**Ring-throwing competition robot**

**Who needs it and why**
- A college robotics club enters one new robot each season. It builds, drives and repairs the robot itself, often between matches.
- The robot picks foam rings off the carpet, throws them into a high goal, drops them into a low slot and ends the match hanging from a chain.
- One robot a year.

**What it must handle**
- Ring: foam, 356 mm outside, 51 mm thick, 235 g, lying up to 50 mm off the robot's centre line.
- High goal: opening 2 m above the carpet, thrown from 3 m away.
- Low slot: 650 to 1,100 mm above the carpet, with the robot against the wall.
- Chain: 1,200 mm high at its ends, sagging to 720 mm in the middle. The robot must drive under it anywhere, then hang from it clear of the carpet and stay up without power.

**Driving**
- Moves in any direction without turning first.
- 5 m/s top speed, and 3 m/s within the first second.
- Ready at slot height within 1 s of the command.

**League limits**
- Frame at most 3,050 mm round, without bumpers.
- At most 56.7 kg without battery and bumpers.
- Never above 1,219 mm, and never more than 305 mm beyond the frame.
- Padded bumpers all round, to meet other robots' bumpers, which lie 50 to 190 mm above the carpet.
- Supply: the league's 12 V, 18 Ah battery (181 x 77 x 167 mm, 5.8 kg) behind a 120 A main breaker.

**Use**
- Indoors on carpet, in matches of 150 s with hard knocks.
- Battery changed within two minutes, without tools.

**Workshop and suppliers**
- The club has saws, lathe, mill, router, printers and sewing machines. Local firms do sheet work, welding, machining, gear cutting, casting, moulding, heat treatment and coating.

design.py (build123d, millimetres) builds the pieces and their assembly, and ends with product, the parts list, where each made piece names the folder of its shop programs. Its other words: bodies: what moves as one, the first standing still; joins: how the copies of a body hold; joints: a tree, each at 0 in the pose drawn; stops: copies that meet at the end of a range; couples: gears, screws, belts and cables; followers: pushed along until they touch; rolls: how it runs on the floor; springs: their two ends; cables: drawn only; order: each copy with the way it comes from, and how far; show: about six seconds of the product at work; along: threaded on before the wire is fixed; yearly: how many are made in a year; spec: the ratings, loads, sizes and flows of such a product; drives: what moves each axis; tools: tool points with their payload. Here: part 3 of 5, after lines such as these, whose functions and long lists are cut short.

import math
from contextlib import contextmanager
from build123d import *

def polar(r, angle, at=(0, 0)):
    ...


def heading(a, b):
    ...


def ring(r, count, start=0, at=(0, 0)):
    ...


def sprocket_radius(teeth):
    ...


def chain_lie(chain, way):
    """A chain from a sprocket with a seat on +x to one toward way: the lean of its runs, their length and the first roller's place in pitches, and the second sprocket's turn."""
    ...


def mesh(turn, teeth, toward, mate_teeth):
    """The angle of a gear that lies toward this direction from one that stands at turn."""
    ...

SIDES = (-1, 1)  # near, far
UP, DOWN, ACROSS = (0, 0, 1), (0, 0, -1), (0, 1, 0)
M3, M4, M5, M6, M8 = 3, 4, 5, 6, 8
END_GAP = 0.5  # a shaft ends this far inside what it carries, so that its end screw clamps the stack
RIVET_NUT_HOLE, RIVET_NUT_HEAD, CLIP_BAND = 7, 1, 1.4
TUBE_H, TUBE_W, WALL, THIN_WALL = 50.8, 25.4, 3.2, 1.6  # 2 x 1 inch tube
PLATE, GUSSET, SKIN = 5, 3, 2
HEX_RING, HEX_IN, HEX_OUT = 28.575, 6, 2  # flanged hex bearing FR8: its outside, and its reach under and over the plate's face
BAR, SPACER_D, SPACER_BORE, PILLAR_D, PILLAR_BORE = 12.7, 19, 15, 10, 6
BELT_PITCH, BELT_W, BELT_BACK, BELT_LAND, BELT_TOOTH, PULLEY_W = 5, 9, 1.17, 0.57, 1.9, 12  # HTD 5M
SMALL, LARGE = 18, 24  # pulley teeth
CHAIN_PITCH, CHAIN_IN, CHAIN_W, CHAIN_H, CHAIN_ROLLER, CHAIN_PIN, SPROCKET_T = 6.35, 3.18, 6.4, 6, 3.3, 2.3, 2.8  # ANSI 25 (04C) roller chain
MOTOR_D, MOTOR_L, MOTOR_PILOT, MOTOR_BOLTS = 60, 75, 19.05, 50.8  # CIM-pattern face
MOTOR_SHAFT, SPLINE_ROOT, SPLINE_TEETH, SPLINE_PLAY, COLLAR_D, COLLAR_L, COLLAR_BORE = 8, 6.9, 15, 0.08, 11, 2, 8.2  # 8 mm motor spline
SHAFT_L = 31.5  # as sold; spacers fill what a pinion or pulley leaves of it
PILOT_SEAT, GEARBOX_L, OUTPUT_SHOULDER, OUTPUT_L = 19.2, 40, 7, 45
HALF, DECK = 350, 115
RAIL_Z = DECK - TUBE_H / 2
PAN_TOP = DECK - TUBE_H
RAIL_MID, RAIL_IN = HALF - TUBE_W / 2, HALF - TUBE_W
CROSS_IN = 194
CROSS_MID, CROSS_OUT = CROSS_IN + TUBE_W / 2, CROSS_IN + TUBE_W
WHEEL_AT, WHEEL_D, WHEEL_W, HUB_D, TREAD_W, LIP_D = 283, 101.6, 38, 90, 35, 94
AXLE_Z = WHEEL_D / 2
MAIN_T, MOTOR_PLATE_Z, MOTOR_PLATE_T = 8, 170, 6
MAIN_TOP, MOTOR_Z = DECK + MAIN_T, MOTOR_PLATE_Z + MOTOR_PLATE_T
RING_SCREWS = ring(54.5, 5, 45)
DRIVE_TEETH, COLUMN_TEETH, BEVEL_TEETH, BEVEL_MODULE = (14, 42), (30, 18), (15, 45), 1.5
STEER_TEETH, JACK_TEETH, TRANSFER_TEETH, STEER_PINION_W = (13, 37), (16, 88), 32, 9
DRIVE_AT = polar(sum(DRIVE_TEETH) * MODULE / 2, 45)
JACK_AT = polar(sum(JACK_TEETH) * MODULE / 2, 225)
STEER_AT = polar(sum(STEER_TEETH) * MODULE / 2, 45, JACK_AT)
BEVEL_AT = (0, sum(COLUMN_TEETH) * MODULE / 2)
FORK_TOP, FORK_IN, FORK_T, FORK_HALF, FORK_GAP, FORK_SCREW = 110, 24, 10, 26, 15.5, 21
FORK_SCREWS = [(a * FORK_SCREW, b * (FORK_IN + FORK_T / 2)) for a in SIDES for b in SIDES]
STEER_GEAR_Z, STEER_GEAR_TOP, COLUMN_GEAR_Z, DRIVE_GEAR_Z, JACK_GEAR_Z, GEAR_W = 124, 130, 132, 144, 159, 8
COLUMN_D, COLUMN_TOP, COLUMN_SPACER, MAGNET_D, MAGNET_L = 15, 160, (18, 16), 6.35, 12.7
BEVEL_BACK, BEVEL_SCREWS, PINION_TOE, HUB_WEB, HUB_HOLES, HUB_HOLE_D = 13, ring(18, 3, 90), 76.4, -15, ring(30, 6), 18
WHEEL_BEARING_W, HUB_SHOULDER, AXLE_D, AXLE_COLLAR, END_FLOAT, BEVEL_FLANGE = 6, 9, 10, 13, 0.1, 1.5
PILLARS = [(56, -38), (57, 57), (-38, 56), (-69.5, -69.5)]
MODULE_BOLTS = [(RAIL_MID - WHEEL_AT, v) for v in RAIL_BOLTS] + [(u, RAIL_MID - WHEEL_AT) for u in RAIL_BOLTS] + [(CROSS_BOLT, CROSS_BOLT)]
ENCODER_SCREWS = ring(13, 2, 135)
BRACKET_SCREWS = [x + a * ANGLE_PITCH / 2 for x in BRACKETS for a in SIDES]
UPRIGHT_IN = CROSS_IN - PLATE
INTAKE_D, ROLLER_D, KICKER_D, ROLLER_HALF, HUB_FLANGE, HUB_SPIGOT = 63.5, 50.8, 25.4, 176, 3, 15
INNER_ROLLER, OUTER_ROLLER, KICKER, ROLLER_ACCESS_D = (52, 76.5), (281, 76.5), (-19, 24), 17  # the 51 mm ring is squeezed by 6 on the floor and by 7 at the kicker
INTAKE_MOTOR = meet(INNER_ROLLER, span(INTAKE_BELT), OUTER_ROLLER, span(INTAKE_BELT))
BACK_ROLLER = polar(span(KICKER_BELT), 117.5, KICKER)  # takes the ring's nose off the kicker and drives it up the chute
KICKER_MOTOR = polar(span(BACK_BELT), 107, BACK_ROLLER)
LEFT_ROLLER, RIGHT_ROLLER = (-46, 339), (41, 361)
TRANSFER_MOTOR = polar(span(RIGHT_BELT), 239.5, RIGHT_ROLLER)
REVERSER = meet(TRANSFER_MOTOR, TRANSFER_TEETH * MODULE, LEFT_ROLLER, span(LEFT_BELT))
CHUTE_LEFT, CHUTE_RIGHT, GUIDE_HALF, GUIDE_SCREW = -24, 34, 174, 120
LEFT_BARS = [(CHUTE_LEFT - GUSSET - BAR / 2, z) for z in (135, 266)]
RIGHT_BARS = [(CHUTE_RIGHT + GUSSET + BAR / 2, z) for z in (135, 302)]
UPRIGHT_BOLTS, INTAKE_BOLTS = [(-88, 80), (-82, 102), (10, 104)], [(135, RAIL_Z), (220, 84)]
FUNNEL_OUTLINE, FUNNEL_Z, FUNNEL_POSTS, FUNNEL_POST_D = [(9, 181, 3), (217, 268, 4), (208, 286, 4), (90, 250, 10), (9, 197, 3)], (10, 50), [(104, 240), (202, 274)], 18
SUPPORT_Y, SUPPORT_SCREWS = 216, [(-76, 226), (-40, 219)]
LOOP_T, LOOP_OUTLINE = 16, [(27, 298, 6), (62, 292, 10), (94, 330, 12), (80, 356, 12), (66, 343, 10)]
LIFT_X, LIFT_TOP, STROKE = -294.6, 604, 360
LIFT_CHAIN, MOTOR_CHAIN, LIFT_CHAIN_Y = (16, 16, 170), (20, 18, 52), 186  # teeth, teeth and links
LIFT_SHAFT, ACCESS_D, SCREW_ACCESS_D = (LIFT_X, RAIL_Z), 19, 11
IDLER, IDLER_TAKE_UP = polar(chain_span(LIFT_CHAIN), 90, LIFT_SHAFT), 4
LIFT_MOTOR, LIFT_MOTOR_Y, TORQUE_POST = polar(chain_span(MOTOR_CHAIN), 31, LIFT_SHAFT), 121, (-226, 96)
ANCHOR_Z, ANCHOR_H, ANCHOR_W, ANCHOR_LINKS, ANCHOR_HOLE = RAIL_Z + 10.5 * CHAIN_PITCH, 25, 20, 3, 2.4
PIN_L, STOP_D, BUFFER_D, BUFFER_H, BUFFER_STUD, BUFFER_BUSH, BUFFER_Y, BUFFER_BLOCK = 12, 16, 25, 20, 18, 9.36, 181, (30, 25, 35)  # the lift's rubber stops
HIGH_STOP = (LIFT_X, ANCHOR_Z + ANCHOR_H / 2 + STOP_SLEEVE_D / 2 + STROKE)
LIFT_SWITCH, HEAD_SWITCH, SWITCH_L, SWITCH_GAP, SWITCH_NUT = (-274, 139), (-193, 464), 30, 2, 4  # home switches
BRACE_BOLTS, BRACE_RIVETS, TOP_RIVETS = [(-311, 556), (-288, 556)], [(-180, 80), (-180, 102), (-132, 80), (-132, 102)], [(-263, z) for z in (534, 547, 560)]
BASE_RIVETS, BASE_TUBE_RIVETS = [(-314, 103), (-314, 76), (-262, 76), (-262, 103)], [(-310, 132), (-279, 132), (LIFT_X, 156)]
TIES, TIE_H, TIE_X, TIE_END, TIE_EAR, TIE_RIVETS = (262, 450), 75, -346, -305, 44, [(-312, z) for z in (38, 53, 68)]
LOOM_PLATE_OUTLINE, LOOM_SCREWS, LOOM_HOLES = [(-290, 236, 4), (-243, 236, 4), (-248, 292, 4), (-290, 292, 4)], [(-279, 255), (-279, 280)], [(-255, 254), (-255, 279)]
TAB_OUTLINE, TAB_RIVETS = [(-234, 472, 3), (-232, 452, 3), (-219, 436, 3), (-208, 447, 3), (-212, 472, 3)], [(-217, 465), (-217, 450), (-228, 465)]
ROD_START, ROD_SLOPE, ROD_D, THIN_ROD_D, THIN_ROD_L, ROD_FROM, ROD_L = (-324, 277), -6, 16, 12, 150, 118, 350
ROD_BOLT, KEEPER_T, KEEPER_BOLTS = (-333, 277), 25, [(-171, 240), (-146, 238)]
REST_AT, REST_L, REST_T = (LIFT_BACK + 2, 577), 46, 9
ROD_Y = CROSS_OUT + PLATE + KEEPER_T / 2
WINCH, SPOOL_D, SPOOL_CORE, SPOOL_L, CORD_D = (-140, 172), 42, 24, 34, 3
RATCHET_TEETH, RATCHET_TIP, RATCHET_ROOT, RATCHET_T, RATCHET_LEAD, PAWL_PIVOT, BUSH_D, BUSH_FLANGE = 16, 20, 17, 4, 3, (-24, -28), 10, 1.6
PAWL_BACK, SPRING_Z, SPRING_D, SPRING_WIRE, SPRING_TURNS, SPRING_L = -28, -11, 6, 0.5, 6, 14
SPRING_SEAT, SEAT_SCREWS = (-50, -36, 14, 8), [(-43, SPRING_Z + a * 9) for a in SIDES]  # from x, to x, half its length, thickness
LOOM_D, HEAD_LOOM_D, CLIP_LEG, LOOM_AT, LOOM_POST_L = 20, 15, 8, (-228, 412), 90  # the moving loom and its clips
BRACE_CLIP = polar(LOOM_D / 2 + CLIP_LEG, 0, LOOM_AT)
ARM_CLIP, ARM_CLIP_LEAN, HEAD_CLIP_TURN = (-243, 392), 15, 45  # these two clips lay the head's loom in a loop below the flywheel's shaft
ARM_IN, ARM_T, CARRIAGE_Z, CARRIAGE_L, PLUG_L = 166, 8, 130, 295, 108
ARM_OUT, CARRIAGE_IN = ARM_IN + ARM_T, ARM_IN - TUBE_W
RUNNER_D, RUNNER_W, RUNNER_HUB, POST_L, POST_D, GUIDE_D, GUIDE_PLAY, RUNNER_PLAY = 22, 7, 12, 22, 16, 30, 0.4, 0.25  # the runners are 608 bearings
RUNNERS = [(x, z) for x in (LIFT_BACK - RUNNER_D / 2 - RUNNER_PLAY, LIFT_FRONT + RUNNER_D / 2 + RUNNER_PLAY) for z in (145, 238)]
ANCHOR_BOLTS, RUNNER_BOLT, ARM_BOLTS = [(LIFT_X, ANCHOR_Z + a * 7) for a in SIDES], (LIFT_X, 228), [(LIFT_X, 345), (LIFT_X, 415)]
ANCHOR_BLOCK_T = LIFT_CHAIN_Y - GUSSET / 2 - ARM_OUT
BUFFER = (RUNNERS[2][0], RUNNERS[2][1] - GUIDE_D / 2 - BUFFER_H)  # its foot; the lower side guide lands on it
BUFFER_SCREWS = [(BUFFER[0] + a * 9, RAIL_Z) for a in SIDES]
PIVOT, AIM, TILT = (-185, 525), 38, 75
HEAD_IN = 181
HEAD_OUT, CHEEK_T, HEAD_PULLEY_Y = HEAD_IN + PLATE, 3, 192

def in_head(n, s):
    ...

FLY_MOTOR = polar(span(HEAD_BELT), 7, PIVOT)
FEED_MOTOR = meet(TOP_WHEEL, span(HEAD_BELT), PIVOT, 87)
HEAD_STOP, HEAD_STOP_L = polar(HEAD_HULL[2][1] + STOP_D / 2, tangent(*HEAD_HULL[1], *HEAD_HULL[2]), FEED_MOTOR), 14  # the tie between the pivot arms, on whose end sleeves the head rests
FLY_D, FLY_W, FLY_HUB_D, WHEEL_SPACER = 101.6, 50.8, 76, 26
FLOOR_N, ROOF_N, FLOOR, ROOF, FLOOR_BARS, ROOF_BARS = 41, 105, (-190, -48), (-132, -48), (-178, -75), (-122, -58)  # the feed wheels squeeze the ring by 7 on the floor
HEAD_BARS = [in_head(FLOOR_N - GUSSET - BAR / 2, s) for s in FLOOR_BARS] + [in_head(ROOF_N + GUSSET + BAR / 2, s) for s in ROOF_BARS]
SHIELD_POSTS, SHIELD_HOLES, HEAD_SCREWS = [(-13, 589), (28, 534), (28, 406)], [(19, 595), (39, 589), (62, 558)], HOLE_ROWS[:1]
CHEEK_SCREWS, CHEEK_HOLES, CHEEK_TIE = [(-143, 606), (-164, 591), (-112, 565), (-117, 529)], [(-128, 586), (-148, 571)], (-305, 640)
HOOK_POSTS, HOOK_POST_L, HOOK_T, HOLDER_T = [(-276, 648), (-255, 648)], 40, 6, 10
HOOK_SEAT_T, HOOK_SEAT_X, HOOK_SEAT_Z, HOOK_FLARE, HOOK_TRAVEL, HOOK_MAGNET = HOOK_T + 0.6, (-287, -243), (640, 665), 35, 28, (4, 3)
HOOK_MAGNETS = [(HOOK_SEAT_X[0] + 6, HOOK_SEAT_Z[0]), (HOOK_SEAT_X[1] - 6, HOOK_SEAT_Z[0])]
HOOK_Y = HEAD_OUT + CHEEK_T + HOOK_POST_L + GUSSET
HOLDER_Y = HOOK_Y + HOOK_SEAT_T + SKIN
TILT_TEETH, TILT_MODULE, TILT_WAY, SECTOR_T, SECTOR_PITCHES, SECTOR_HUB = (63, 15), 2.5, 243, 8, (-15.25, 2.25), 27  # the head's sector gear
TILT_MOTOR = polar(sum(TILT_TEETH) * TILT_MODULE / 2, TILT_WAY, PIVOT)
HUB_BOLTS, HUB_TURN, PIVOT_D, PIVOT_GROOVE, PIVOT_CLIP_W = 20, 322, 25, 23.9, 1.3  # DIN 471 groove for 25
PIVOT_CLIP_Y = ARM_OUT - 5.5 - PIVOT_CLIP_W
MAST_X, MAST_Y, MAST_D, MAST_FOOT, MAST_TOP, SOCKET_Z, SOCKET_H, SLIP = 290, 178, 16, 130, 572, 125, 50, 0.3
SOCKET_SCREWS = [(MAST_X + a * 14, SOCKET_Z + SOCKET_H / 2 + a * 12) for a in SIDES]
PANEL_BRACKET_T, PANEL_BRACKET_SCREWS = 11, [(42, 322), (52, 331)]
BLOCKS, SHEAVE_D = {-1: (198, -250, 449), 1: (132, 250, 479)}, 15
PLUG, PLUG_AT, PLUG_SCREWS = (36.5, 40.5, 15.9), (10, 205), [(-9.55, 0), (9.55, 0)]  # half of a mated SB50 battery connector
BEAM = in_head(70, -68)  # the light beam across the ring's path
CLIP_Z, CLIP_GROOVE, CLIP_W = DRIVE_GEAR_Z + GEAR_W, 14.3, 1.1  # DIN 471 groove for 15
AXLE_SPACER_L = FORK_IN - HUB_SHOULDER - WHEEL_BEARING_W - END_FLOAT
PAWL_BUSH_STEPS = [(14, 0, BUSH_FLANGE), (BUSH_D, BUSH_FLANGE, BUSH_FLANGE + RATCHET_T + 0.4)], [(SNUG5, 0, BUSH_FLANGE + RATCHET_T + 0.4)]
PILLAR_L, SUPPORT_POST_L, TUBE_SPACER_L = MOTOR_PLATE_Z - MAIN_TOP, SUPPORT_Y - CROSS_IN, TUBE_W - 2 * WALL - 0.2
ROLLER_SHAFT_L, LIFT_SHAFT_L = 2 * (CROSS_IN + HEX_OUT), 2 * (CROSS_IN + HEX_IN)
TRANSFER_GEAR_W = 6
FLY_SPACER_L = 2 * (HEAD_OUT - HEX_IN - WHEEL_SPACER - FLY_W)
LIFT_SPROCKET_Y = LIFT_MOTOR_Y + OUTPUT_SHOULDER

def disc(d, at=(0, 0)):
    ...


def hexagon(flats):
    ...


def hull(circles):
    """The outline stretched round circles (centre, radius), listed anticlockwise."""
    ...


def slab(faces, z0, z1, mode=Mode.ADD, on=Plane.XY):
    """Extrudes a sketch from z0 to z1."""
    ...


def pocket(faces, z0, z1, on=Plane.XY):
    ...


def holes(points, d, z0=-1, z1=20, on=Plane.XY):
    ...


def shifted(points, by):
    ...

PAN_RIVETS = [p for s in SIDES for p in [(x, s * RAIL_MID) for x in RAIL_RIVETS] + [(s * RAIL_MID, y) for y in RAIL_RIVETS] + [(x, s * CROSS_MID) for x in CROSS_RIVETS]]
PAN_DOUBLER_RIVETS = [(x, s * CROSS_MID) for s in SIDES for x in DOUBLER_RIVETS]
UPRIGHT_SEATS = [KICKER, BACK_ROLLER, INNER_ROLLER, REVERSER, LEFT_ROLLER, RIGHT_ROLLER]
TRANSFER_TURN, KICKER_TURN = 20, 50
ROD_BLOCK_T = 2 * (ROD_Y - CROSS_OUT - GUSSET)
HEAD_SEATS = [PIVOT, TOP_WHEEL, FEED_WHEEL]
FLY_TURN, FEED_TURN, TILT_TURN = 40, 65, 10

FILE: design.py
def make_cord_block():
    """A small sheave in a cheek block; its eye points to +x."""
    with BuildPart() as block:
        slab(hull([((0, 0), 11), ((24, 0), 5)]), -6, 6)
        pocket(disc(30, (-3, 0)), -2, 2)
        slab(disc(SHEAVE_D), -2, 2)
        holes([(24, 0)], 4, -7, 7)
    return block.part


def make_beam_sensor():
    """An M8 barrel sensor with its collar on the plate."""
    with BuildPart() as sensor:
        slab(disc(8), -PLATE, 0)
        slab(hexagon(12), 0, 3)
        slab(disc(7), 3, 6)
    return sensor.part


def make_insert():
    with BuildPart() as insert:
        slab(disc(6), -8, 0)
        holes([(0, 0)], M5, -8, 0)
    return insert.part


# ---------------------------------------------------------------- where each copy lies, and when it goes in
# Screws in tapped metal go in with medium thread lock; those that touch polycarbonate have a nylon patch instead.
# So have the end screws of the hex shafts, which go in dry: liquid lock would creep along the flats to the PETG and polycarbonate hubs.
PLACES, SPLINES, BODIES, JOINS, JOINTS, COUPLES, DRIVES, ORDER, TREADS = {}, {}, {"frame": []}, [], [], [], [], [[]], []
STOPS, FOLLOWERS, SPRINGS = [], [], []
MOTOR_NM, MOTOR_PEAK_NM, MOTOR_SPEED = 0.75, 1.5, 36000  # at 40 A and 80 A; 6000 rpm in degrees a second


def facing(at, out, across=None):
    return Plane(at, x_dir=across, z_dir=out).location


def axial(p, y, s, turn=0):
    """On the cross axis through p = (x, z), at y, looking toward side s."""
    x, z = polar(1, turn)
    return facing((p[0], y, p[1]), (0, s, 0), (x, 0, z))


def outward(p, y, s, turn=0):
    return axial(p, s * y, s, turn)


def inward(p, y, s, turn=0):
    return axial(p, s * y, -s, turn)


def side(s, y, t):
    """A piece drawn in the side view, t thick, lying from y outward on side s."""
    return axial((0, 0), y + t if s > 0 else -y, -1)


def toward(s):
    return 0, s, 0


def across(p, y):
    return p[0], y, p[1]


def copy(piece, place, body):
    PLACES.setdefault(piece, []).append(place)
    BODIES.setdefault(body, []).append(f"{piece}-{len(PLACES[piece])}")
    return BODIES[body][-1]


def step(names, way, place=None, travel=None, **how):
    if isinstance(way, int):
        way = [round(way * v, 6) for v in Plane(place).z_dir]
    piece = names[0].rsplit("-", 1)[0].lower()
    if "screw" in piece:
        travel = float(piece.split("x")[-1]) + 6
    elif any(word in piece for word in ("rivet", "nut", "washer", "staple")):
        travel = 28
    ORDER[-1].append({"put": names, **(how or {"from": list(way), "travel": travel or 700})})


def put(piece, place, body="frame", way=1, on=None, **how):
    """One copy, or a list of them. It comes from way: a direction, or 1 or -1 for its own z. on: (copy, join)."""
    places = place if isinstance(place, list) else [place]
    names = [copy(piece, p, body) for p in places]
    step(names, way, places[0], **how)
    JOINS.extend([name, *on] for name in names if on)
    return names if isinstance(place, list) else names[0]


def put_unit(parts, place, way=1, **how):
    """The parts (piece, body) of one bought unit."""
    names = [copy(piece, place, body) for piece, body in parts]
    step(names, way, place, **how)
    return names


@contextmanager
def group(name, way=None, **how):
    ORDER.append([])
    yield
    steps = ORDER.pop()
    ORDER[-1].append({"group": name, "steps": steps})
    step(["@" + name], way, **how)


def bearing(kind, place, seat, fixed, turning, way=1):
    outer, inner = put_unit([(f"{kind} outer ring", fixed), (f"{kind} inner ring", turning)], place, way)
    JOINS.append([outer, seat, "press"])
    return inner


def bolt(screw, places, grip, body="frame", nut="Lock nut"):
    for place in places:
        put(screw, place, body)
        put(nut, place * Pos(0, 0, -grip) * Rot(180, 0, 0), body)


def rivet(grip, places):
    put(f"Rivet for {grip:g} mm", places)


def shaft_end(place, body):
    put("End washer", place, body)
    put("Nylon-patch screw M5x12", place * Pos(0, 0, 1.2), body)


def motor(place, rotor, body="frame", grip=PLATE, shaft=None):
    """Its screws lie on its own y. shaft: the rotor's place, where it is turned to mesh a pinion."""
    SPLINES[rotor] = shaft or place
    names = [copy("Motor stator", place, body), copy("Motor rotor", SPLINES[rotor], rotor)]
    step(names, -1, place)
    put("Thread-locked screw M5x12", [place * Pos(*p, grip) for p in ring(MOTOR_BOLTS / 2, 2, 90)], body)
    return names


def on_spline(piece, rotor, start, width, screwed=True):
    """A wheel on a motor's shaft, start from its face, with its spacers and the screw that keeps them on."""
    put(f"Motor spacer {start - COLLAR_L:g}", SPLINES[rotor] * Pos(0, 0, COLLAR_L), rotor)
    wheel, stack = put(piece, SPLINES[rotor] * Pos(0, 0, start), rotor), SHAFT_L + END_GAP
    if screwed and start + width < stack:
        put(f"Motor spacer {stack - start - width:g}", SPLINES[rotor] * Pos(0, 0, start + width), rotor)
    if screwed:
        put("Thread-locked screw M5x12", SPLINES[rotor] * Pos(0, 0, stack), rotor)
    return wheel


def home_switch(place, out, grip, body="frame"):
    """place lies on the face of its plate that is toward what it senses, out from the sensing face."""
    put("Home switch", place * Pos(0, 0, out), body, -1, travel=40)
    put("Switch nut", place, body)
    put("Switch nut", place * Pos(0, 0, -grip) * Rot(180, 0, 0), body)


def p_clip(d, screw, place, body="frame", **how):
    """place lies on the screw's hole, with x pointing away from the loom."""
    put(f"P-clip {d}", place * Pos(-d / 2 - CLIP_LEG, 0), body, **how)
    put(screw, place * Pos(0, 0, 2 * CLIP_BAND), body)


def gear_motor(name, place, output, body="frame", grip=PLATE, turn=0, paths=()):
    """paths: the ways in of the motor and of its screws, where they are not straight."""
    how = [{"path": path} for path in paths] or [{}, {}]
    names = [copy(f"{name} gear motor case", place, body), copy(f"{name} gear motor output", place * Rot(0, 0, turn), output)]
    step(names, -1, place, **how[0])
    put(f"Thread-locked screw M5x{12 if grip == PLATE else 16}", [place * Pos(*p, grip) for p in ring(MOTOR_BOLTS / 2, 2, 90)], body, **how[1])
    return names


def hinge(name, on, at, axis=ACROSS, **more):
    JOINTS.append({"name": name, "type": "hinge", "on": on, "moves": name, "at": list(at) if isinstance(at, Vector) else [at[0], 0, at[1]], "axis": list(axis), **more})


def geared(follows, driver, ratio, between):
    COUPLES.append({"follows": follows, "drive": driver, "ratio": ratio, "between": between})


def belted(piece, a, b, y, follows, driver, between, body="frame"):
    belt = put(piece, axial(a, y, -1, heading(a, b)), body, in_place="wound")  # an endless belt goes on with its shaft or pulley, a chain by its connecting link
    COUPLES.append({"follows": follows, "drive": driver, "between": between, "belt": belt})
    return belt


def drive(joint, by, ratio, **more):
    DRIVES.append({"joint": joint, "by": by, "rated": round(MOTOR_NM * ratio, 2), "peak": round(MOTOR_PEAK_NM * ratio, 2), "speed": round(MOTOR_SPEED / ratio), **more})


def cross_rail(s):
    rail = put("Near cross rail" if s < 0 else "Far cross rail", Pos(0, s * CROSS_MID, RAIL_Z))
    bearing("Hex bearing", inward(LIFT_SHAFT, CROSS_IN, s), rail, "frame", "lift shaft")


def lay_frame():
    """The lift shaft and the intake go in between the cross rails; the pan and the outer rails follow."""
    cross_rail(-1)
    with group("lift shaft", ACROSS):
        put("Lift shaft", axial(LIFT_SHAFT, -LIFT_SHAFT_L / 2, 1), "lift shaft")
        driven = put("Sprocket 20T", axial(LIFT_SHAFT, LIFT_SPROCKET_Y + PULLEY_W / 2, 1), "lift shaft")
        with group("lift motor plate", toward(-1)):
            plate = put("Lift motor plate", side(1, LIFT_MOTOR_Y, PLATE))
            bearing("Hex bearing", axial(LIFT_SHAFT, LIFT_MOTOR_Y + PLATE, 1), plate, "frame", "lift shaft")
            put("Torque post", axial(TORQUE_POST, LIFT_MOTOR_Y + PLATE, 1))
            put("Button screw M5x16", axial(TORQUE_POST, LIFT_MOTOR_Y, -1))
            home_switch(axial(LIFT_SWITCH, LIFT_MOTOR_Y + PLATE, 1), CARRIAGE_IN - SWITCH_GAP - LIFT_MOTOR_Y - PLATE, PLATE)
        put("Long lift spacer", axial(LIFT_SHAFT, LIFT_SPROCKET_Y - HEX_IN - HEX_OUT, -1), "lift shaft")
        put("Short lift spacer", axial(LIFT_SHAFT, LIFT_SPROCKET_Y + PULLEY_W, 1), "lift shaft")
        sprockets = {s: put("Sprocket 16T", outward(LIFT_SHAFT, LIFT_CHAIN_Y, s), "lift shaft") for s in SIDES}
    hinge("lift shaft", "frame", LIFT_SHAFT)
    sockets = lay_intake()
    with group("far cross rail", ACROSS):
        cross_rail(1)
    put("Button screw M5x12", outward(TORQUE_POST, CROSS_IN + WALL, 1), path=[[0, 50, 0]])
    for s in SIDES:
        shaft_end(outward(LIFT_SHAFT, LIFT_SHAFT_L / 2, s), "lift shaft")
        put("Button screw M5x10", [outward(p, CROSS_IN + WALL, s) for p in UPRIGHT_BOLTS + INTAKE_BOLTS], path=[[0, s * 50, 0]])
        put("Buffer block", Pos(BUFFER[0], s * (CROSS_IN - BUFFER_BLOCK[1] / 2), BUFFER[1]) * Rot(0, 0, 90 - 90 * s))
        put("Button screw M5x16", [outward(p, CROSS_IN + WALL, s) for p in BUFFER_SCREWS], path=[[0, s * 50, 0]])
        put_unit([(f"Buffer {part}", "frame") for part in ("foot", "rubber", "top")], Pos(BUFFER[0], s * BUFFER_Y, BUFFER[1]))
    put("Belly pan", Pos(0, 0, PAN_TOP - SKIN), way=DOWN)
    for k in range(4):
        put("Rail", Rot(0, 0, 90 * k) * Pos(0, -RAIL_MID, RAIL_Z))
    rivet(SKIN + WALL, [facing((*p, PAN_TOP - SKIN), DOWN) for p in PAN_RIVETS])
    put("Pan doubler", Pos(0, 0, PAN_TOP - SKIN - PLATE), way=DOWN)
    rivet(PLATE + SKIN + WALL, [facing((*p, PAN_TOP - SKIN - PLATE), DOWN) for p in PAN_DOUBLER_RIVETS])
    for s, name in zip(SIDES, ("Near funnel", "Far funnel")):
        with group(name.lower(), DOWN):
            funnel = put(name, Pos(0, 0, 0))
            put("Insert", [Pos(x, s * y, PAN_TOP - SKIN) for x, y in FUNNEL_POSTS], on=(funnel, "press"))  # melted in
        put("Button screw M5x10", [Pos(x, s * y, PAN_TOP) for x, y in FUNNEL_POSTS], path=[[0, 0, 600]])
    put("Rivet nut", [Rot(0, 0, 90 * k) * Pos(x, -RAIL_MID, DECK) for k in range(4) for x in BRACKET_SCREWS])
    return driven, sprockets, sockets


def lay_module(name, k):
    """The module at corner k, counted anticlockwise from +x +y; its wheel points along x."""
    corner = 90 * k
    centre = (Rot(0, 0, corner) * Pos(WHEEL_AT, WHEEL_AT)).position
    free = Pos(centre)
    fixed = free * Rot(0, 0, corner)
    steer, wheel, bevel, double, jack, drive_rotor, steer_rotor = [f"{name} {part}" for part in ("steering", "wheel", "bevel shaft", "double gear", "jack shaft", "drive rotor", "steering rotor")]
    axle = free * axial((0, AXLE_Z), 0, 1, 90 + 180 / BEVEL_TEETH[1])
    bevel_shaft = free * Pos(BEVEL_AT) * Rot(0, 0, -90)
    column_turn = mesh(-90, COLUMN_TEETH[1], -90, COLUMN_TEETH[0])
    jack_turn = mesh(-corner, JACK_TEETH[1], 225, JACK_TEETH[0])
    jack_shaft = fixed * Pos(JACK_AT) * Rot(0, 0, jack_turn)

    def upright_motor(at, rotor, turn):
        stator, shaft = [fixed * facing((*at, MOTOR_Z), DOWN, (*polar(1, a), 0)) for a in (225, turn)]
        parts = motor(stator, rotor, grip=MOTOR_PLATE_T, shaft=shaft)
        put("Motor crown", fixed * Pos(*at, MOTOR_Z), on=(parts[0], "glue"))
        return parts

    with group(f"{name} module", (*polar(1, 45 + corner), 0)):
        plate = put("Main plate", fixed * Pos(0, 0, DECK))
        put_unit([("Steering bearing outer ring", "frame"), ("Steering bearing inner ring", steer)], free * Pos(0, 0, DECK), -1)
        put("Button screw M5x8", [fixed * facing((*p, DECK), DOWN) for p in RING_SCREWS])
        jack_rings = [bearing("Small bearing", fixed * Pos(*JACK_AT, MAIN_TOP), plate, "frame", jack)]
        with group(f"{name} deck", DOWN):
            deck = put("Fork deck", free, steer)
            column = put("Column", free, steer, -1, (deck, "press"))
            put("Encoder magnet", free * Pos(0, 0, COLUMN_TOP - MAGNET_L), steer, on=(column, "glue"))
            with group(f"{name} bevel shaft", DOWN):  # the lower bearing is pressed onto the bare shaft, then by its flange into the deck
                shaft = put("Bevel shaft", bevel_shaft, bevel)
                bevel_rings = [bearing("Bevel bearing", free * facing((*BEVEL_AT, FORK_TOP), DOWN), deck, steer, bevel, -1)]
        big = put("Steering gear", free, steer)
        # the upper bearing is pressed by both rings at once, and then the gear, with the shaft's bare lower end on the anvil
        bevel_rings.append(bearing("Bevel bearing", free * Pos(*BEVEL_AT, STEER_GEAR_TOP), big, steer, bevel))
        planet = put("Bevel shaft gear", bevel_shaft, bevel, on=(shaft, "press"))
        bevel_pinion = put("Bevel pinion", bevel_shaft * facing((0, 0, AXLE_Z), DOWN, (1, 0, 0)), bevel, DOWN, (shaft, "press"))
        put("Thread-locked screw M5x10", bevel_shaft * facing((0, 0, PINION_TOE), DOWN), bevel)
        with group(f"{name} wheel", path=[[0, -5, 0], [0, 0, -90]]):
            hub = put("Wheel hub", axle, wheel)
            TREADS.append([wheel, put("Tread", axle, wheel, on=(hub, "glue"))])
            bearing("Wheel bearing", axle * Pos(0, 0, HUB_WEB), hub, wheel, steer, -1)
            put("Bearing spacer", axle * Pos(0, 0, -HUB_SHOULDER), steer)
            bearing("Wheel bearing", axle * Pos(0, 0, HUB_SHOULDER), hub, wheel, steer)
            put("Axle", axle, steer, -1)
            put("Axle spacer", axle * Pos(0, 0, FORK_IN - AXLE_SPACER_L), steer)
            bevel_gear = put("Bevel gear", axle * Pos(0, 0, BEVEL_AT[1]), wheel)
            put("Button screw M4x12", [axle * Pos(*p, BEVEL_BACK + 4) for p in BEVEL_SCREWS], wheel)
            for s in SIDES:
                put("Fork", free * side(s, FORK_IN, FORK_T), steer, toward(s))
                put("Button screw M5x20", free * outward((0, AXLE_Z), FORK_IN + FORK_T, s), steer)
        put("Cap screw M5x30", [free * Pos(*p, STEER_GEAR_TOP) for p in FORK_SCREWS], steer)
        with group(f"{name} double gear", UP):
            sun = put("Column gear", free * Rot(0, 0, column_turn), double)
            wide = put("Drive gear", fixed * Rot(0, 0, 45), double, on=(sun, "press"))
            bearing("Column bearing", free * Pos(0, 0, COLUMN_GEAR_Z), sun, double, steer, -1)
            put("Column spacer", free * Pos(0, 0, COLUMN_GEAR_Z + 5), steer)
            bearing("Column bearing", free * Pos(0, 0, CLIP_Z - 5), sun, double, steer)
        put("Circlip", free * Pos(0, 0, CLIP_Z), steer, on=(column, "snap"))
        with group(f"{name} jack shaft", UP):
            jack_pinion = put("Jack shaft", jack_shaft, jack)
            jack_gear = put("Jack gear", jack_shaft, jack, on=(jack_pinion, "press"))
        put("Module spacer", [fixed * Pos(*p, MAIN_TOP) for p in PILLARS])
        with group(f"{name} motors", UP):
            top = put("Motor plate", fixed * Pos(0, 0, MOTOR_PLATE_Z))
            jack_rings.append(bearing("Small bearing", fixed * facing((*JACK_AT, MOTOR_PLATE_Z), DOWN), top, "frame", jack))
            put("Steering encoder", fixed * Pos(0, 0, MOTOR_PLATE_Z), way=-1)
            put("Button screw M3x12", [fixed * Pos(*p, MOTOR_Z) for p in ENCODER_SCREWS])
            drive_motor = upright_motor(DRIVE_AT, drive_rotor, mesh(45, DRIVE_TEETH[1], 45, DRIVE_TEETH[0]))
            steer_motor = upright_motor(STEER_AT, steer_rotor, mesh(jack_turn, STEER_TEETH[1], 45, STEER_TEETH[0]))
            drive_pinion = on_spline("Drive pinion", drive_rotor, MOTOR_Z - DRIVE_GEAR_Z - GEAR_W, GEAR_W)
            steer_pinion = on_spline("Steering pinion", steer_rotor, MOTOR_Z - JACK_GEAR_Z - GEAR_W, STEER_PINION_W)
        put("Cap screw M5x60", [fixed * Pos(*p, MOTOR_Z) for p in PILLARS])
    bolt("Cap screw M5x70", [fixed * Pos(*p, MAIN_TOP) for p in MODULE_BOLTS], MAIN_TOP - PAN_TOP + SKIN)
    JOINS.extend([inner, on, "press"] for rings, on in ((bevel_rings, shaft), (jack_rings, jack_pinion)) for inner in rings)
    hinge(steer, "frame", (fixed * Pos(0, 0, DECK)).position, UP)
    hinge(wheel, steer, axle.position)
    hinge(bevel, steer, (bevel_shaft * Pos(0, 0, DECK)).position, UP)
    hinge(double, steer, (fixed * Pos(0, 0, DRIVE_GEAR_Z)).position, UP)
    hinge(jack, "frame", (jack_shaft * Pos(0, 0, DRIVE_GEAR_Z)).position, UP)
    hinge(drive_rotor, "frame", (fixed * Pos(*DRIVE_AT, MOTOR_Z)).position, UP)
    hinge(steer_rotor, "frame", (fixed * Pos(*STEER_AT, MOTOR_Z)).position, UP)
    drive_stages = [BEVEL_TEETH[1] / BEVEL_TEETH[0], -COLUMN_TEETH[1] / COLUMN_TEETH[0], -DRIVE_TEETH[1] / DRIVE_TEETH[0]]
    steer_stages = [-JACK_TEETH[1] / JACK_TEETH[0], -STEER_TEETH[1] / STEER_TEETH[0]]
    geared(bevel, wheel, drive_stages[0], [bevel_pinion, bevel_gear])
    geared(double, bevel, drive_stages[1], [sun, planet])
    geared(drive_rotor, double, drive_stages[2], [drive_pinion, wide])  # the rotor also follows the steering, by the same ratio
    geared(jack, steer, steer_stages[0], [jack_pinion, big])
    geared(steer_rotor, jack, steer_stages[1], [steer_pinion, jack_gear])
    drive(wheel, drive_motor, math.prod(drive_stages), **{"with": steer})
    drive(steer, steer_motor, math.prod(steer_stages))


def lay_roller(name, at, tube, shaft, start, ends, way=ACROSS, turn=0):
    """A roller on its shaft, with a pulley or spacer inside each plate."""
    with group(name, way):
        put(shaft, axial(at, start, 1, turn), name)
        if tube:
            skin = put(tube, axial(at, HUB_FLANGE - ROLLER_HALF, 1), name)
            for s in SIDES:
                put(tube.replace("tube", "hub"), inward(at, ROLLER_HALF, s, turn), name, -1, (skin, "glue"))
        else:
            put("Kicker sleeve", axial(at, 0, 1), name)
        fitted = [put(end, outward(at, ROLLER_HALF, s, turn), name) for s, end in zip(SIDES, ends)]
    hinge(name, "frame", at)
    return fitted


def lay_guide(name, bars, half, piece, origin, way, body="frame", turn=0):
    """A ring guide on its two bars; origin is its place, with z toward the ring."""
    with group(name, way):
        put(piece, origin, body)
        put(half, [origin * facing((s, 0, -BAR / 2), ACROSS, (0, 0, 1)) for s in bars], body, [-v for v in Plane(origin).z_dir])
        put("Button screw M5x12", [origin * Pos(s, a * GUIDE_SCREW, GUSSET) for s in bars for a in SIDES], body)


def lay_intake():
    pulley, spacer = "Hex pulley 18T", "Spacer 12"
    seats = dict(zip(("kicker", "back roller", "inner intake roller", "reverser", "left transfer roller", "right transfer roller"), UPRIGHT_SEATS))
    mesh_way = heading(TRANSFER_MOTOR, REVERSER)
    reverser_turn = mesh(0, TRANSFER_TEETH, mesh_way, TRANSFER_TEETH)
    turns = {"reverser": reverser_turn}

    def upright(s):
        plate = put("Upright", side(s, UPRIGHT_IN, PLATE))
        for name, at in seats.items():
            bearing("Hex bearing", outward(at, CROSS_IN, s, turns.get(name, 0)), plate, "frame", name)
        put("Panel bracket", side(s, UPRIGHT_IN - PANEL_BRACKET_T, PANEL_BRACKET_T), way=toward(-s))
        put("Button screw M5x16", [inward(p, UPRIGHT_IN - PANEL_BRACKET_T, s) for p in PANEL_BRACKET_SCREWS])

    outside, gear_y = CROSS_IN + HEX_OUT, CROSS_IN + HEX_OUT + PULLEY_W
    with group("transfer", ACROSS):
        upright(-1)
        shim = outward(TRANSFER_MOTOR, UPRIGHT_IN - SKIN, -1, TRANSFER_TURN - 90)
        put("Motor shim", shim, way=-1)
        transfer_motor = motor(shim, "transfer rotor", grip=SKIN + PLATE, shaft=outward(TRANSFER_MOTOR, UPRIGHT_IN - SKIN, -1))
        lay_guide("left guide", [z for x, z in LEFT_BARS], "Chute bar", "Left chute guide", facing((CHUTE_LEFT - GUSSET, 0, 0), (1, 0, 0), UP), ACROSS)
        lay_guide("right guide", [z for x, z in RIGHT_BARS], "Chute bar", "Right chute guide", facing((CHUTE_RIGHT + GUSSET, 0, 0), (-1, 0, 0), UP), ACROSS)
        kicker = lay_roller("kicker", KICKER, None, "Hex shaft", -outside, (pulley, spacer))[0]
        back = lay_roller("back roller", BACK_ROLLER, "Transfer roller tube", "Hex shaft", -outside, (pulley, pulley))
        inner = lay_roller("inner intake roller", INNER_ROLLER, "Intake roller tube", "Hex shaft", -outside, (pulley, spacer))[0]
        lay_roller("left transfer roller", LEFT_ROLLER, "Transfer roller tube", "Long hex shaft", -outside, (spacer, spacer))
        lay_roller("right transfer roller", RIGHT_ROLLER, "Transfer roller tube", "Long hex shaft", -gear_y, (spacer, spacer))
        put("Reverser shaft", axial(REVERSER, -gear_y - TRANSFER_GEAR_W, 1, reverser_turn), "reverser")
        put("Reverser spacer", axial(REVERSER, HEX_IN - CROSS_IN, 1), "reverser")
        with group("far upright", ACROSS):
            upright(1)
            kicker_motor = motor(inward(KICKER_MOTOR, CROSS_IN, 1, KICKER_TURN - 90), "kicker rotor")
            kicker_pulley = on_spline("Motor pulley 18T", "kicker rotor", CROSS_IN - ROLLER_HALF - PULLEY_W, PULLEY_W)
            step([copy(piece, outward((PLUG_AT[0], PLUG_AT[1] + k * PLUG[1]), CROSS_IN, 1), "frame") for k, piece in enumerate(("Battery socket", "Battery plug"))], ACROSS)
            put("Cap screw M3x20", [outward(p, CROSS_IN + PLUG[2], 1) for p in shifted(PLUG_SCREWS, PLUG_AT)])
        put("Button screw M5x16", [outward(p, CROSS_IN, 1) for p in LEFT_BARS + RIGHT_BARS])
        put("Button screw M5x16", [outward(p, CROSS_IN, -1) for p in LEFT_BARS + RIGHT_BARS[:1]])
        put("Loom loop", side(-1, CROSS_IN, LOOP_T))
        put("Button screw M5x30", outward(RIGHT_BARS[1], CROSS_IN + LOOP_T, -1))
        motor_pulley = on_spline("Motor pulley 18T", "transfer rotor", outside - UPRIGHT_IN + SKIN, PULLEY_W, screwed=False)
        pinion = put("Pinion 32T", outward(TRANSFER_MOTOR, gear_y, -1), "transfer rotor")
        put("Shim ring", outward(TRANSFER_MOTOR, gear_y + TRANSFER_GEAR_W, -1), "transfer rotor")
        put(spacer, outward(REVERSER, outside, -1), "reverser")
        reverser_gear = put("Reverser gear", outward(REVERSER, gear_y, -1, reverser_turn), "reverser")
        reverser_pulley = put(pulley, outward(REVERSER, outside, 1, reverser_turn), "reverser")
        right = put("Hex pulley 24T", outward(RIGHT_ROLLER, outside, -1), "right transfer roller")
        left = put("Hex pulley 24T", outward(LEFT_ROLLER, outside, 1), "left transfer roller")
        for name, ends in zip(seats, [(outside, outside), (outside, outside), (outside, outside), (gear_y + TRANSFER_GEAR_W, gear_y), (outside, gear_y), (gear_y, outside)]):
            for s, y in zip(SIDES, ends):
                shaft_end(outward(seats[name], y, s), name)
        belted("Right transfer belt", TRANSFER_MOTOR, RIGHT_ROLLER, -outside - PULLEY_W / 2, "transfer rotor", "right transfer roller", [motor_pulley, right])
        belted("Left transfer belt", REVERSER, LEFT_ROLLER, outside + PULLEY_W / 2, "left transfer roller", "reverser", [left, reverser_pulley])
        belted("Back roller belt", KICKER_MOTOR, BACK_ROLLER, ROLLER_HALF + PULLEY_W / 2, "kicker rotor", "back roller", [kicker_pulley, back[1]])
        belted("Kicker belt", BACK_ROLLER, KICKER, -ROLLER_HALF - PULLEY_W / 2, "back roller", "kicker", [back[0], kicker])
        put("Support spacer", [outward(p, CROSS_IN, -1) for p in SUPPORT_SCREWS])
        with group("motor support", toward(-1)):
            support = put("Motor support", side(-1, SUPPORT_Y, GUSSET))
            bearing("Small bearing", inward(TRANSFER_MOTOR, SUPPORT_Y, -1), support, "frame", "transfer rotor")
        put("Button screw M5x30", [outward(p, SUPPORT_Y + GUSSET, -1) for p in SUPPORT_SCREWS])
    hinge("reverser", "frame", REVERSER)
    hinge("transfer rotor", "frame", TRANSFER_MOTOR)
    hinge("kicker rotor", "frame", KICKER_MOTOR)
    geared("reverser", "transfer rotor", -1, [reverser_gear, pinion])
    drive("right transfer roller", transfer_motor, LARGE / SMALL)
    drive("kicker", kicker_motor, 1)

    motors, pulleys, sockets, names = {}, {}, {}, {-1: "inner intake", 1: "outer intake"}

    def intake_plate(s):
        plate = put("Intake plate", side(s, UPRIGHT_IN, PLATE))
        bearing("Hex bearing", outward(OUTER_ROLLER, CROSS_IN, s), plate, "frame", "outer intake roller")
        sockets[s] = put("Mast socket", Pos(MAST_X, s * UPRIGHT_IN, SOCKET_Z) * Rot(0, 0, 90 + 90 * s), way=toward(-s))
        put("Tapping screw 4.2x16", [outward(p, CROSS_IN, s) for p in SOCKET_SCREWS])
        motors[s] = motor(inward(INTAKE_MOTOR, CROSS_IN, s), f"{names[s]} rotor")
        pulleys[s] = on_spline("Motor pulley 18T", f"{names[s]} rotor", CROSS_IN - ROLLER_HALF - PULLEY_W, PULLEY_W)

    with group("intake", ACROSS):
        intake_plate(-1)
        outer = lay_roller("outer intake roller", OUTER_ROLLER, "Intake roller tube", "Hex shaft", -outside, (spacer, pulley))[1]
        with group("far intake plate", ACROSS):
            intake_plate(1)
        for s in SIDES:
            shaft_end(outward(OUTER_ROLLER, outside, s), "outer intake roller")
    for s, at, driven in ((-1, INNER_ROLLER, inner), (1, OUTER_ROLLER, outer)):
        belted("Intake belt", INTAKE_MOTOR, at, s * (ROLLER_HALF + PULLEY_W / 2), f"{names[s]} rotor", f"{names[s]} roller", [pulleys[s], driven])
        hinge(f"{names[s]} rotor", "frame", INTAKE_MOTOR)
        drive(f"{names[s]} roller", motors[s], 1)
    return sockets


def tube_spacer(at, s, way):
    """Goes in through a lift tube's end, so that the bolt does not draw its walls together."""
    put("Tube spacer", outward(at, CROSS_MID - TUBE_SPACER_L / 2, s), way=way)


def lay_ratchet(s, name, winch):
    """Holds the hanging robot without power. The pawl is lifted by hand to let the cord out again."""
    face, pawl_body, pivot = CROSS_OUT + PLATE, f"{name} pawl", shifted([PAWL_PIVOT], WINCH)[0]
    wheel = put("Ratchet wheel", Pos(WINCH[0], 0, WINCH[1]) * side(s, CROSS_OUT + OUTPUT_SHOULDER, RATCHET_T), winch, toward(s))
    put("Pawl bush", outward(pivot, face, s))
    pawl = put("Pawl", Pos(WINCH[0], 0, WINCH[1]) * side(s, face + BUSH_FLANGE, RATCHET_T), pawl_body, toward(s))
    top = face + PAWL_BUSH_STEPS[0][-1][2]
    put("End washer", outward(pivot, top, s))
    bolt("Button screw M5x20", [outward(pivot, top + 1.2, s)], top + 1.2 - CROSS_OUT)
    ends = [(WINCH[0] + PAWL_BACK - x, s * (face + BUSH_FLANGE + RATCHET_T / 2), WINCH[1] + SPRING_Z) for x in (SPRING_L, 0)]
    spring = put("Pawl spring", facing(ends[0], (1, 0, 0)), way=-1, travel=10)
    put("Spring seat", facing((WINCH[0], s * face, WINCH[1] + SPRING_Z), toward(s), (1, 0, 0)))
    put("Button screw M4x12", [outward(p, face + SPRING_SEAT[3], s) for p in shifted(SEAT_SCREWS, WINCH)])
    hinge(pawl_body, "frame", pivot, range=[-8, 0])
    FOLLOWERS.append({"joint": pawl_body, "between": [pawl, wheel], "toward": 1})
    SPRINGS.append({"copy": spring, "from": ["frame", list(ends[0])], "to": [pawl_body, list(ends[1])]})


def lay_lift_frame():
    brace_out, tubes = CROSS_OUT + PLATE, {}
    for s, name in zip(SIDES, ("near", "far")):
        with group(f"{name} lift tube", UP):
            tubes[s] = put(f"{name.title()} lift tube", Pos(LIFT_X, s * CROSS_MID, DECK))
            put("Base gusset", side(s, CROSS_OUT, GUSSET), way=toward(s))
        rivet(GUSSET + WALL, [outward(p, CROSS_OUT + GUSSET, s) for p in BASE_RIVETS + BASE_TUBE_RIVETS])
        put("Rivet nut", [outward(p, CROSS_OUT, s) for p in LOOM_SCREWS])
        put("Loom plate", side(s, CROSS_OUT + RIVET_NUT_HEAD, GUSSET), way=toward(s))
        put("Button screw M5x16", [outward(p, CROSS_OUT + RIVET_NUT_HEAD + GUSSET, s) for p in LOOM_SCREWS])
        bolt("Button screw M5x12", [outward(p, CROSS_OUT + RIVET_NUT_HEAD + GUSSET, s) for p in LOOM_HOLES], GUSSET)
        winch = f"{name} winch"
        with group(f"{name} brace", path=[[-10, 0, 8], [0, 0, 600]]):
            put("Brace", side(s, CROSS_OUT, PLATE))
            if s < 0:
                p_clip(LOOM_D, "Button screw M5x8", inward(BRACE_CLIP, CROSS_OUT, s))
            drive(winch, gear_motor("Winch", outward(WINCH, CROSS_OUT, s), winch), 25)
            lay_ratchet(s, name, winch)
            spool = put("Spool", outward(WINCH, CROSS_OUT + OUTPUT_L - SPOOL_L, s), winch)
            shaft_end(outward(WINCH, CROSS_OUT + OUTPUT_L, s), winch)
            put("Wound cord", outward(WINCH, CROSS_OUT + OUTPUT_L - SPOOL_L + 3, s), winch, on=(spool, "linked"), in_place="wound")
            put("Top gusset", side(s, brace_out, GUSSET), way=toward(s))
            put("Loom tab", side(s, brace_out, GUSSET), way=toward(s))
            rivet(GUSSET + PLATE, [outward(p, brace_out + GUSSET, s) for p in TOP_RIVETS + TAB_RIVETS])
            put("Rod keeper", side(s, brace_out, KEEPER_T), way=toward(s))
            put("Cord guard", side(s, brace_out + KEEPER_T, GUSSET), way=toward(s))
            bolt("Button screw M5x40", [outward(p, brace_out + KEEPER_T + GUSSET, s) for p in KEEPER_BOLTS], PLATE + KEEPER_T + GUSSET)
        hinge(winch, "frame", WINCH)
        rivet(PLATE + WALL, [outward(p, brace_out, s) for p in BRACE_RIVETS])
        tube_spacer(BRACE_BOLTS[0], s, UP)
        bolt("Button screw M5x40", [inward(BRACE_BOLTS[0], CROSS_IN, s)], TUBE_W + PLATE + GUSSET)
        rest = facing((REST_AT[0], s * CROSS_OUT, REST_AT[1]), (1, 0, 0), (0, 0, -s))
        with group(f"{name} hook rest", toward(s)):
            put("Hook rest", rest, on=(tubes[s], "glue"))
            bolt("Cap screw M5x55", [rest * Pos(0, REST_T / 2) * Rot(180, 0, 0)], REST_L)
    return tubes

def lay_lift_drive(driven):
    for z in TIES:
        put("Lift tie", Pos(0, 0, z), way=(-1, 0, 0))
        for s in SIDES:
            rivet(GUSSET + WALL, [outward(p, CROSS_OUT + GUSSET, s) for p in shifted(TIE_RIVETS, (0, z))])
    for s in SIDES:
        block = put("Rod block", side(s, CROSS_OUT + GUSSET, ROD_BLOCK_T), way=toward(s))
        bolt("Button screw M5x40", [inward(ROD_BOLT, CROSS_OUT, s)], ROD_BLOCK_T + GUSSET)
        along = polar(1, ROD_SLOPE)
        rod = facing((ROD_START[0], s * ROD_Y, ROD_START[1]), (along[0], 0, along[1]))
        thin = put("Stay rod end", rod, on=(block, "glue"), travel=220)
        put("Stay rod", rod * Pos(0, 0, ROD_FROM), on=(thin, "glue"), travel=85)
    turn = chain_lie(MOTOR_CHAIN, heading(LIFT_SHAFT, LIFT_MOTOR))[3]
    by = gear_motor("Lift", axial(LIFT_MOTOR, LIFT_MOTOR_Y, 1), "lift motor", turn=-turn, paths=[[[0, y, 0], [0, 0, 600]] for y in (-50, 55)])
    sprocket = put("Sprocket 18T", axial(LIFT_MOTOR, LIFT_SPROCKET_Y + PULLEY_W / 2, 1, turn), "lift motor", path=[[0, 40, 0], [0, 0, 600]])
    put("Spacer 26", axial(LIFT_MOTOR, LIFT_SPROCKET_Y + PULLEY_W, 1), "lift motor", path=[[0, 28, 0], [0, 0, 600]])
    shaft_end(axial(LIFT_MOTOR, LIFT_MOTOR_Y + OUTPUT_L, 1), "lift motor")
    hinge("lift motor", "frame", LIFT_MOTOR)
    belted("Lift motor chain", LIFT_SHAFT, LIFT_MOTOR, LIFT_SPROCKET_Y + PULLEY_W / 2, "lift motor", "lift shaft", [sprocket, driven])
    drum, ratio = sprocket_radius(LIFT_CHAIN[0]), 9 * MOTOR_CHAIN[0] / MOTOR_CHAIN[1]
    DRIVES.append({"joint": "lift", "by": by, "rated": round(ratio * MOTOR_NM * 1000 / drum), "peak": round(ratio * MOTOR_PEAK_NM * 1000 / drum), "speed": round(math.radians(MOTOR_SPEED / ratio) * drum)})


def lay_head():
    shafts, inside, outside = dict(zip(("lower flywheel", "upper flywheel", "feed wheels"), HEAD_SEATS)), HEAD_OUT - HEX_IN, HEAD_OUT + HEX_OUT
    cheek_out, plates, motors, wheels, belt_y = HEAD_OUT + CHEEK_T, {}, {}, {}, HEAD_PULLEY_Y + PULLEY_W / 2

    def head_plate(s):
        plate = plates[s] = put("Head plate", side(s, HEAD_IN, PLATE), "head")
        for name, at in shafts.items():
            bearing("Hex bearing", outward(at, HEAD_OUT, s), plate, "head", name)
        hub = put("Pivot hub", outward(PIVOT, 0, s, HUB_TURN), "head", -1)
        put("Beam sensor", outward(BEAM, HEAD_OUT, s), "head", on=(plate, "glue"))
        put("Cheek", side(s, HEAD_OUT, CHEEK_T), "head", toward(s))
        put("Button screw M5x8", [outward(p, cheek_out, s) for p in CHEEK_SCREWS], "head")
        bolt("Button screw M5x12", [outward(p, HEAD_OUT, s) for p in HEAD_SCREWS], PLATE, "head")
        if s < 0:
            put("Button screw M4x10", [outward(p, HEAD_OUT, s) for p in ring(HUB_BOLTS, 3, HUB_TURN, PIVOT)], "head")
            motors["lower flywheel"] = motor(outward(FLY_MOTOR, HEAD_IN, s, FLY_TURN - 90), "lower flywheel rotor", "head")
            wheels["lower flywheel"] = on_spline("Motor pulley 24T", "lower flywheel rotor", HEAD_PULLEY_Y - HEAD_IN, PULLEY_W)
            drive("feed wheels", gear_motor("Feed", outward(FEED_MOTOR, HEAD_IN, s, FEED_TURN - 90), "feed motor", "head", turn=90 - FEED_TURN), 3)
        else:
            motors["upper flywheel"] = motor(outward(FEED_MOTOR, HEAD_IN, s, FEED_TURN - 90), "upper flywheel rotor", "head")
            wheels["upper flywheel"] = on_spline("Motor pulley 24T", "upper flywheel rotor", HEAD_PULLEY_Y - HEAD_IN, PULLEY_W)
            put("Grommet", outward(FLY_MOTOR, HEAD_IN, s), "head", on=(plate, "snap"))
            wheels["sector"] = put("Tilt sector", axial(PIVOT, HEAD_OUT + SECTOR_T, -1, TILT_WAY), "head", toward(s))
            put("Cap screw M4x18", [outward(p, HEAD_OUT + SECTOR_T, s) for p in ring(HUB_BOLTS, 6, HUB_TURN, PIVOT)], "head")
        with group(f"pivot arm {s + 2}", toward(-s)):
            arm = put("Pivot arm", side(s, ARM_IN, ARM_T), "carriage")
            bearing("Pivot bearing", outward(PIVOT, ARM_OUT, s), arm, "carriage", "head")
            if s < 0:
                put("Loom post", inward(ARM_CLIP, ARM_IN, s), "carriage")
                put("Button screw M5x20", outward(ARM_CLIP, ARM_OUT, s), "carriage")
                p_clip(LOOM_D, "Button screw M5x12", inward(ARM_CLIP, ARM_IN - LOOM_POST_L, s, 180 - ARM_CLIP_LEAN), "carriage")
                home_switch(outward(HEAD_SWITCH, ARM_OUT, s), HEAD_IN - SWITCH_GAP - ARM_OUT, ARM_T, "carriage")
            else:
                turn = mesh(TILT_WAY, TILT_TEETH[0], TILT_WAY, TILT_TEETH[1])
                by = gear_motor("Tilt", outward(TILT_MOTOR, ARM_IN, s, TILT_TURN - 90), "tilt motor", "carriage", ARM_T, TILT_TURN - 90 - turn)
                drive("head", by, 25 * TILT_TEETH[0] / TILT_TEETH[1])
                put("Spacer 12", outward(TILT_MOTOR, ARM_IN + OUTPUT_SHOULDER, s), "tilt motor")
        put("Pivot circlip", outward(PIVOT, PIVOT_CLIP_Y + 0.1, s), "head", -1, (hub, "snap"))
        if s > 0:
            wheels["pinion"] = put("Tilt pinion", outward(TILT_MOTOR, ARM_IN + OUTPUT_SHOULDER + PULLEY_W, s, turn), "tilt motor")
            shaft_end(outward(TILT_MOTOR, ARM_IN + OUTPUT_L, s), "tilt motor")

    head_plate(-1)
    for name, at in shafts.items():
        with group(name, ACROSS):
            put("Hex shaft", axial(at, -outside if name == "upper flywheel" else -HEAD_PULLEY_Y - PULLEY_W, 1), name)
            put("Centre spacer", axial(at, -FLY_SPACER_L / 2, 1), name)
            for s in SIDES:
                place = outward(at, FLY_SPACER_L / 2, s)
                if name == "feed wheels":
                    put("Feed wheel", place, name)
                else:
                    put_unit([("Flywheel hub", name), ("Flywheel tyre", name)], place)
                put("Spacer 26", outward(at, inside - WHEEL_SPACER, s), name)
        hinge(name, "head", at)
    across, along = polar(1, AIM), polar(1, AIM + 90)
    for name, n, up, bars in (("Head floor", FLOOR_N - GUSSET, 1, FLOOR_BARS), ("Head roof", ROOF_N + GUSSET, -1, ROOF_BARS)):
        x, z = in_head(n, 0)
        lay_guide(name.lower(), bars, "Head bar", name, facing((x, 0, z), (up * across[0], 0, up * across[1]), (along[0], 0, along[1])), ACROSS, "head")
    x, z = in_head(FLOOR_N - GUSSET - BAR, FLOOR_BARS[1])
    p_clip(HEAD_LOOM_D, "Button screw M5x12", facing((x, 0, z), (-across[0], 0, -across[1]), toward(1)) * Rot(0, 0, -HEAD_CLIP_TURN), "head", travel=30)
    with group("shield", (1, 0, 0)):
        put("Shield", axial((0, 0), GUSSET / 2, -1), "head")
        put("Stud", [axial(p, -12.5, 1) for p in SHIELD_POSTS], "head")
        for s in SIDES:
            put("Shield standoff", [outward(p, GUSSET / 2, s) for p in SHIELD_POSTS], "head")
    with group("far head plate", ACROSS):
        head_plate(1)
    put("Cheek tie", axial(CHEEK_TIE, -HEAD_OUT, 1), "head", UP)
    put("Arm tie", axial(HEAD_STOP, -ARM_IN, 1), "carriage", path=[[-4, 0, -60], [-300, 0, -300]])
    for s in SIDES:
        sleeve = put("Head stop", outward(HEAD_STOP, ARM_OUT, s), "carriage")
        put("Button screw M8x40", outward(HEAD_STOP, ARM_OUT + HEAD_STOP_L, s), "carriage")
    STOPS.append({"joint": "head", "at": 0, "between": [plates[1], sleeve]})
    for s, name in zip(SIDES, ("near hook", "far hook")):
        put("Button screw M5x16", [outward(p, HEAD_OUT, s) for p in HEAD_BARS + SHIELD_POSTS] + [outward(CHEEK_TIE, cheek_out, s)], "head")
        with group(f"hook {s + 2}", toward(s)):
            put("Hook disc", side(s, HOOK_Y - GUSSET, GUSSET), "head", toward(s))
            put("Hook post", [outward(p, cheek_out, s) for p in HOOK_POSTS], "head", -1)
            with group(f"hook seat {s + 2}", toward(s)):
                seat = put("Hook seat", side(s, HOOK_Y, HOOK_SEAT_T), "head")
                upper = put("Hook magnet", [Pos(x, s * (HOOK_Y + HOOK_SEAT_T / 2), z) for x, z in HOOK_MAGNETS], "head", DOWN, (seat, "glue"))
            with group(name, toward(s)):
                hook = put("Hook", side(s, HOOK_Y, HOOK_T), name)
                lower = put("Hook magnet", [Pos(x, s * (HOOK_Y + HOOK_T / 2), z - HOOK_MAGNET[1]) for x, z in HOOK_MAGNETS], name, UP, (hook, "glue"))
            put("Hook shim", side(s, HOOK_Y + HOOK_SEAT_T, SKIN), "head", toward(s))
            with group(f"hook holder {s + 2}", toward(s)):
                holder = put("Near hook holder" if s < 0 else "Far hook holder", side(s, HOLDER_Y, HOLDER_T), "head")
                put("Insert", [inward(p, HOLDER_Y, s) for p in HOOK_POSTS], "head", on=(holder, "press"))  # melted in
        put("Cap screw M5x60", [inward(p, HEAD_OUT, s) for p in HOOK_POSTS], "head")
        JOINTS.append({"name": name, "type": "slide", "on": "head", "moves": name, "at": [HOOK_POSTS[0][0], s * (HOOK_Y + HOOK_T / 2), HOOK_POSTS[0][1]], "axis": list(DOWN),
                       "range": [0, HOOK_TRAVEL], "after": {"lift": STROKE // 2}, "comes_out": True, "holds_by": [upper[0], lower[0]]})
    for name, s, at in (("lower flywheel", -1, FLY_MOTOR), ("upper flywheel", 1, FEED_MOTOR), ("feed wheels", -1, FEED_MOTOR)):
        put("Spacer 4", outward(shafts[name], outside, s), name)
        driven = put("Hex pulley 24T", outward(shafts[name], HEAD_PULLEY_Y, s), name)
        shaft_end(outward(shafts[name], HEAD_PULLEY_Y + PULLEY_W, s), name)
        shaft_end(outward(shafts[name], outside, -s), name)
        if name in motors:
            rotor, pulley = f"{name} rotor", wheels[name]
            drive(name, motors[name], 1)
        else:
            rotor = "feed motor"
            put("Spacer 4", outward(at, HEAD_IN + OUTPUT_SHOULDER, s), rotor)
            pulley = put("Hex pulley 24T", outward(at, HEAD_PULLEY_Y, s), rotor)
            put("Lime spacer", outward(at, HEAD_PULLEY_Y + PULLEY_W, s), rotor)
            shaft_end(outward(at, HEAD_IN + OUTPUT_L, s), rotor)
        hinge(rotor, "head", at)
        belted("Head belt", at, shafts[name], s * belt_y, rotor, name, [pulley, driven], "head")
    hinge("tilt motor", "carriage", TILT_MOTOR, toward(-1))
    geared("tilt motor", "head", -TILT_TEETH[0] / TILT_TEETH[1], [wheels["pinion"], wheels["sector"]])


def lay_carriage(sprockets):
    JOINTS.append({"name": "lift", "type": "slide", "on": "frame", "moves": "carriage", "at": [LIFT_X, 0, ANCHOR_Z], "axis": list(UP), "range": [0, STROKE]})
    hinge("head", "carriage", PIVOT, toward(-1), range=[0, TILT], after={"lift": STROKE})  # with the lift low the hook posts would meet its tubes, so the controller raises it first
    anchors, anchor_top = {}, ARM_OUT + ANCHOR_BLOCK_T + GUSSET
    with group("carriage and head", UP):
        lay_head()
        with group("carriage", DOWN):
            for s in SIDES:
                if s > 0:
                    put("Carriage standoff", [axial(p, -CARRIAGE_IN, 1) for p in ANCHOR_BOLTS[:1] + ARM_BOLTS], "carriage")
                foot = Pos(LIFT_X, s * (ARM_IN - TUBE_W / 2), CARRIAGE_Z)
                put("Carriage tube", foot, "carriage", toward(s))
                put("Tube plug", foot, "carriage", DOWN)
                put("Tube plug", foot * Pos(0, 0, CARRIAGE_L) * Rot(180, 0, 0), "carriage", UP)
            for s in SIDES:
                put("Runner plate", side(s, ARM_IN, ARM_T), "carriage", toward(s))
                bolt("Button screw M5x45", [outward(RUNNER_BOLT, ARM_OUT, s)], ARM_T + TUBE_W, "carriage")
                put("Anchor block", outward((LIFT_X, ANCHOR_Z), ARM_OUT, s), "carriage")
                anchors[s] = put("Chain anchor", outward((LIFT_X, ANCHOR_Z), anchor_top - GUSSET, s), "carriage")
                put("Cap screw M5x55", outward(ANCHOR_BOLTS[0], anchor_top, s), "carriage")
                bolt("Cap screw M5x55", [outward(ANCHOR_BOLTS[1], anchor_top, s)], anchor_top - CARRIAGE_IN, "carriage")
                posts = put("Runner post", [outward(p, ARM_OUT, s) for p in RUNNERS], "carriage")
                guides = [put("Side guide", outward(p, ARM_OUT, s), "carriage", on=(post, "press")) for p, post in zip(RUNNERS[2:], posts[2:])]
                put("Runner bearing", [outward(p, ARM_OUT + POST_L, s) for p in RUNNERS], "carriage")
                bolt("Button screw M8x50", [outward(p, ARM_OUT + POST_L + RUNNER_W, s) for p in RUNNERS], RUNNER_W + POST_L + ARM_T, "carriage", "Lock nut M8")
        for s in SIDES:
            put("Button screw M5x45", [outward(p, ARM_OUT, s) for p in ARM_BOLTS], "carriage")
    for s, name in zip(SIDES, ("near idler", "far idler")):
        tube_spacer(HIGH_STOP, s, UP)
        with group(f"high stop {s + 2}", toward(-s), travel=20):
            pin = put("Stop pin", inward(HIGH_STOP, CROSS_IN, s))
            stop = put("Stop sleeve", inward(HIGH_STOP, CROSS_IN, s), on=(pin, "glue"))
        bolt("Button screw M5x45", [inward(HIGH_STOP, CROSS_IN - PIN_L, s)], PIN_L + TUBE_W)
        tube_spacer(BRACE_BOLTS[1], s, UP)
        bolt("Button screw M5x40", [inward(BRACE_BOLTS[1], CROSS_IN, s)], TUBE_W + PLATE + GUSSET)
        put("Lock nut M8", outward(IDLER, CROSS_IN + WALL, s), path=[[0, s * 2, 0], [0, 0, 40]])  # through the tube's open top
        put("Idler post", inward(IDLER, CROSS_IN, s), travel=20)
        idler = put_unit([("Idler sprocket", name), ("Idler sprocket inner ring", "frame")], inward(IDLER, LIFT_CHAIN_Y, s), travel=30)[0]
        put("Button screw M8x25", inward(IDLER, LIFT_CHAIN_Y - RUNNER_W / 2, s))
        hinge(name, "frame", IDLER)
        chain = belted("Lift chain", LIFT_SHAFT, IDLER, s * LIFT_CHAIN_Y, name, "lift shaft", [idler, sprockets[s]])
    COUPLES.append({"follows": "lift shaft", "drive": "lift", "ratio": 360 / (LIFT_CHAIN[0] * CHAIN_PITCH), "between": [sprockets[1], anchors[1]], "belt": chain})
    STOPS.extend([{"joint": "lift", "at": 0, "between": [guides[0], "Buffer top-2"]}, {"joint": "lift", "at": STROKE, "between": [anchors[1], stop]}])


def under_pan(screw, points, at=(0, 0)):
    put(screw, [facing((*p, PAN_TOP - SKIN), DOWN) for p in shifted(points, at)])
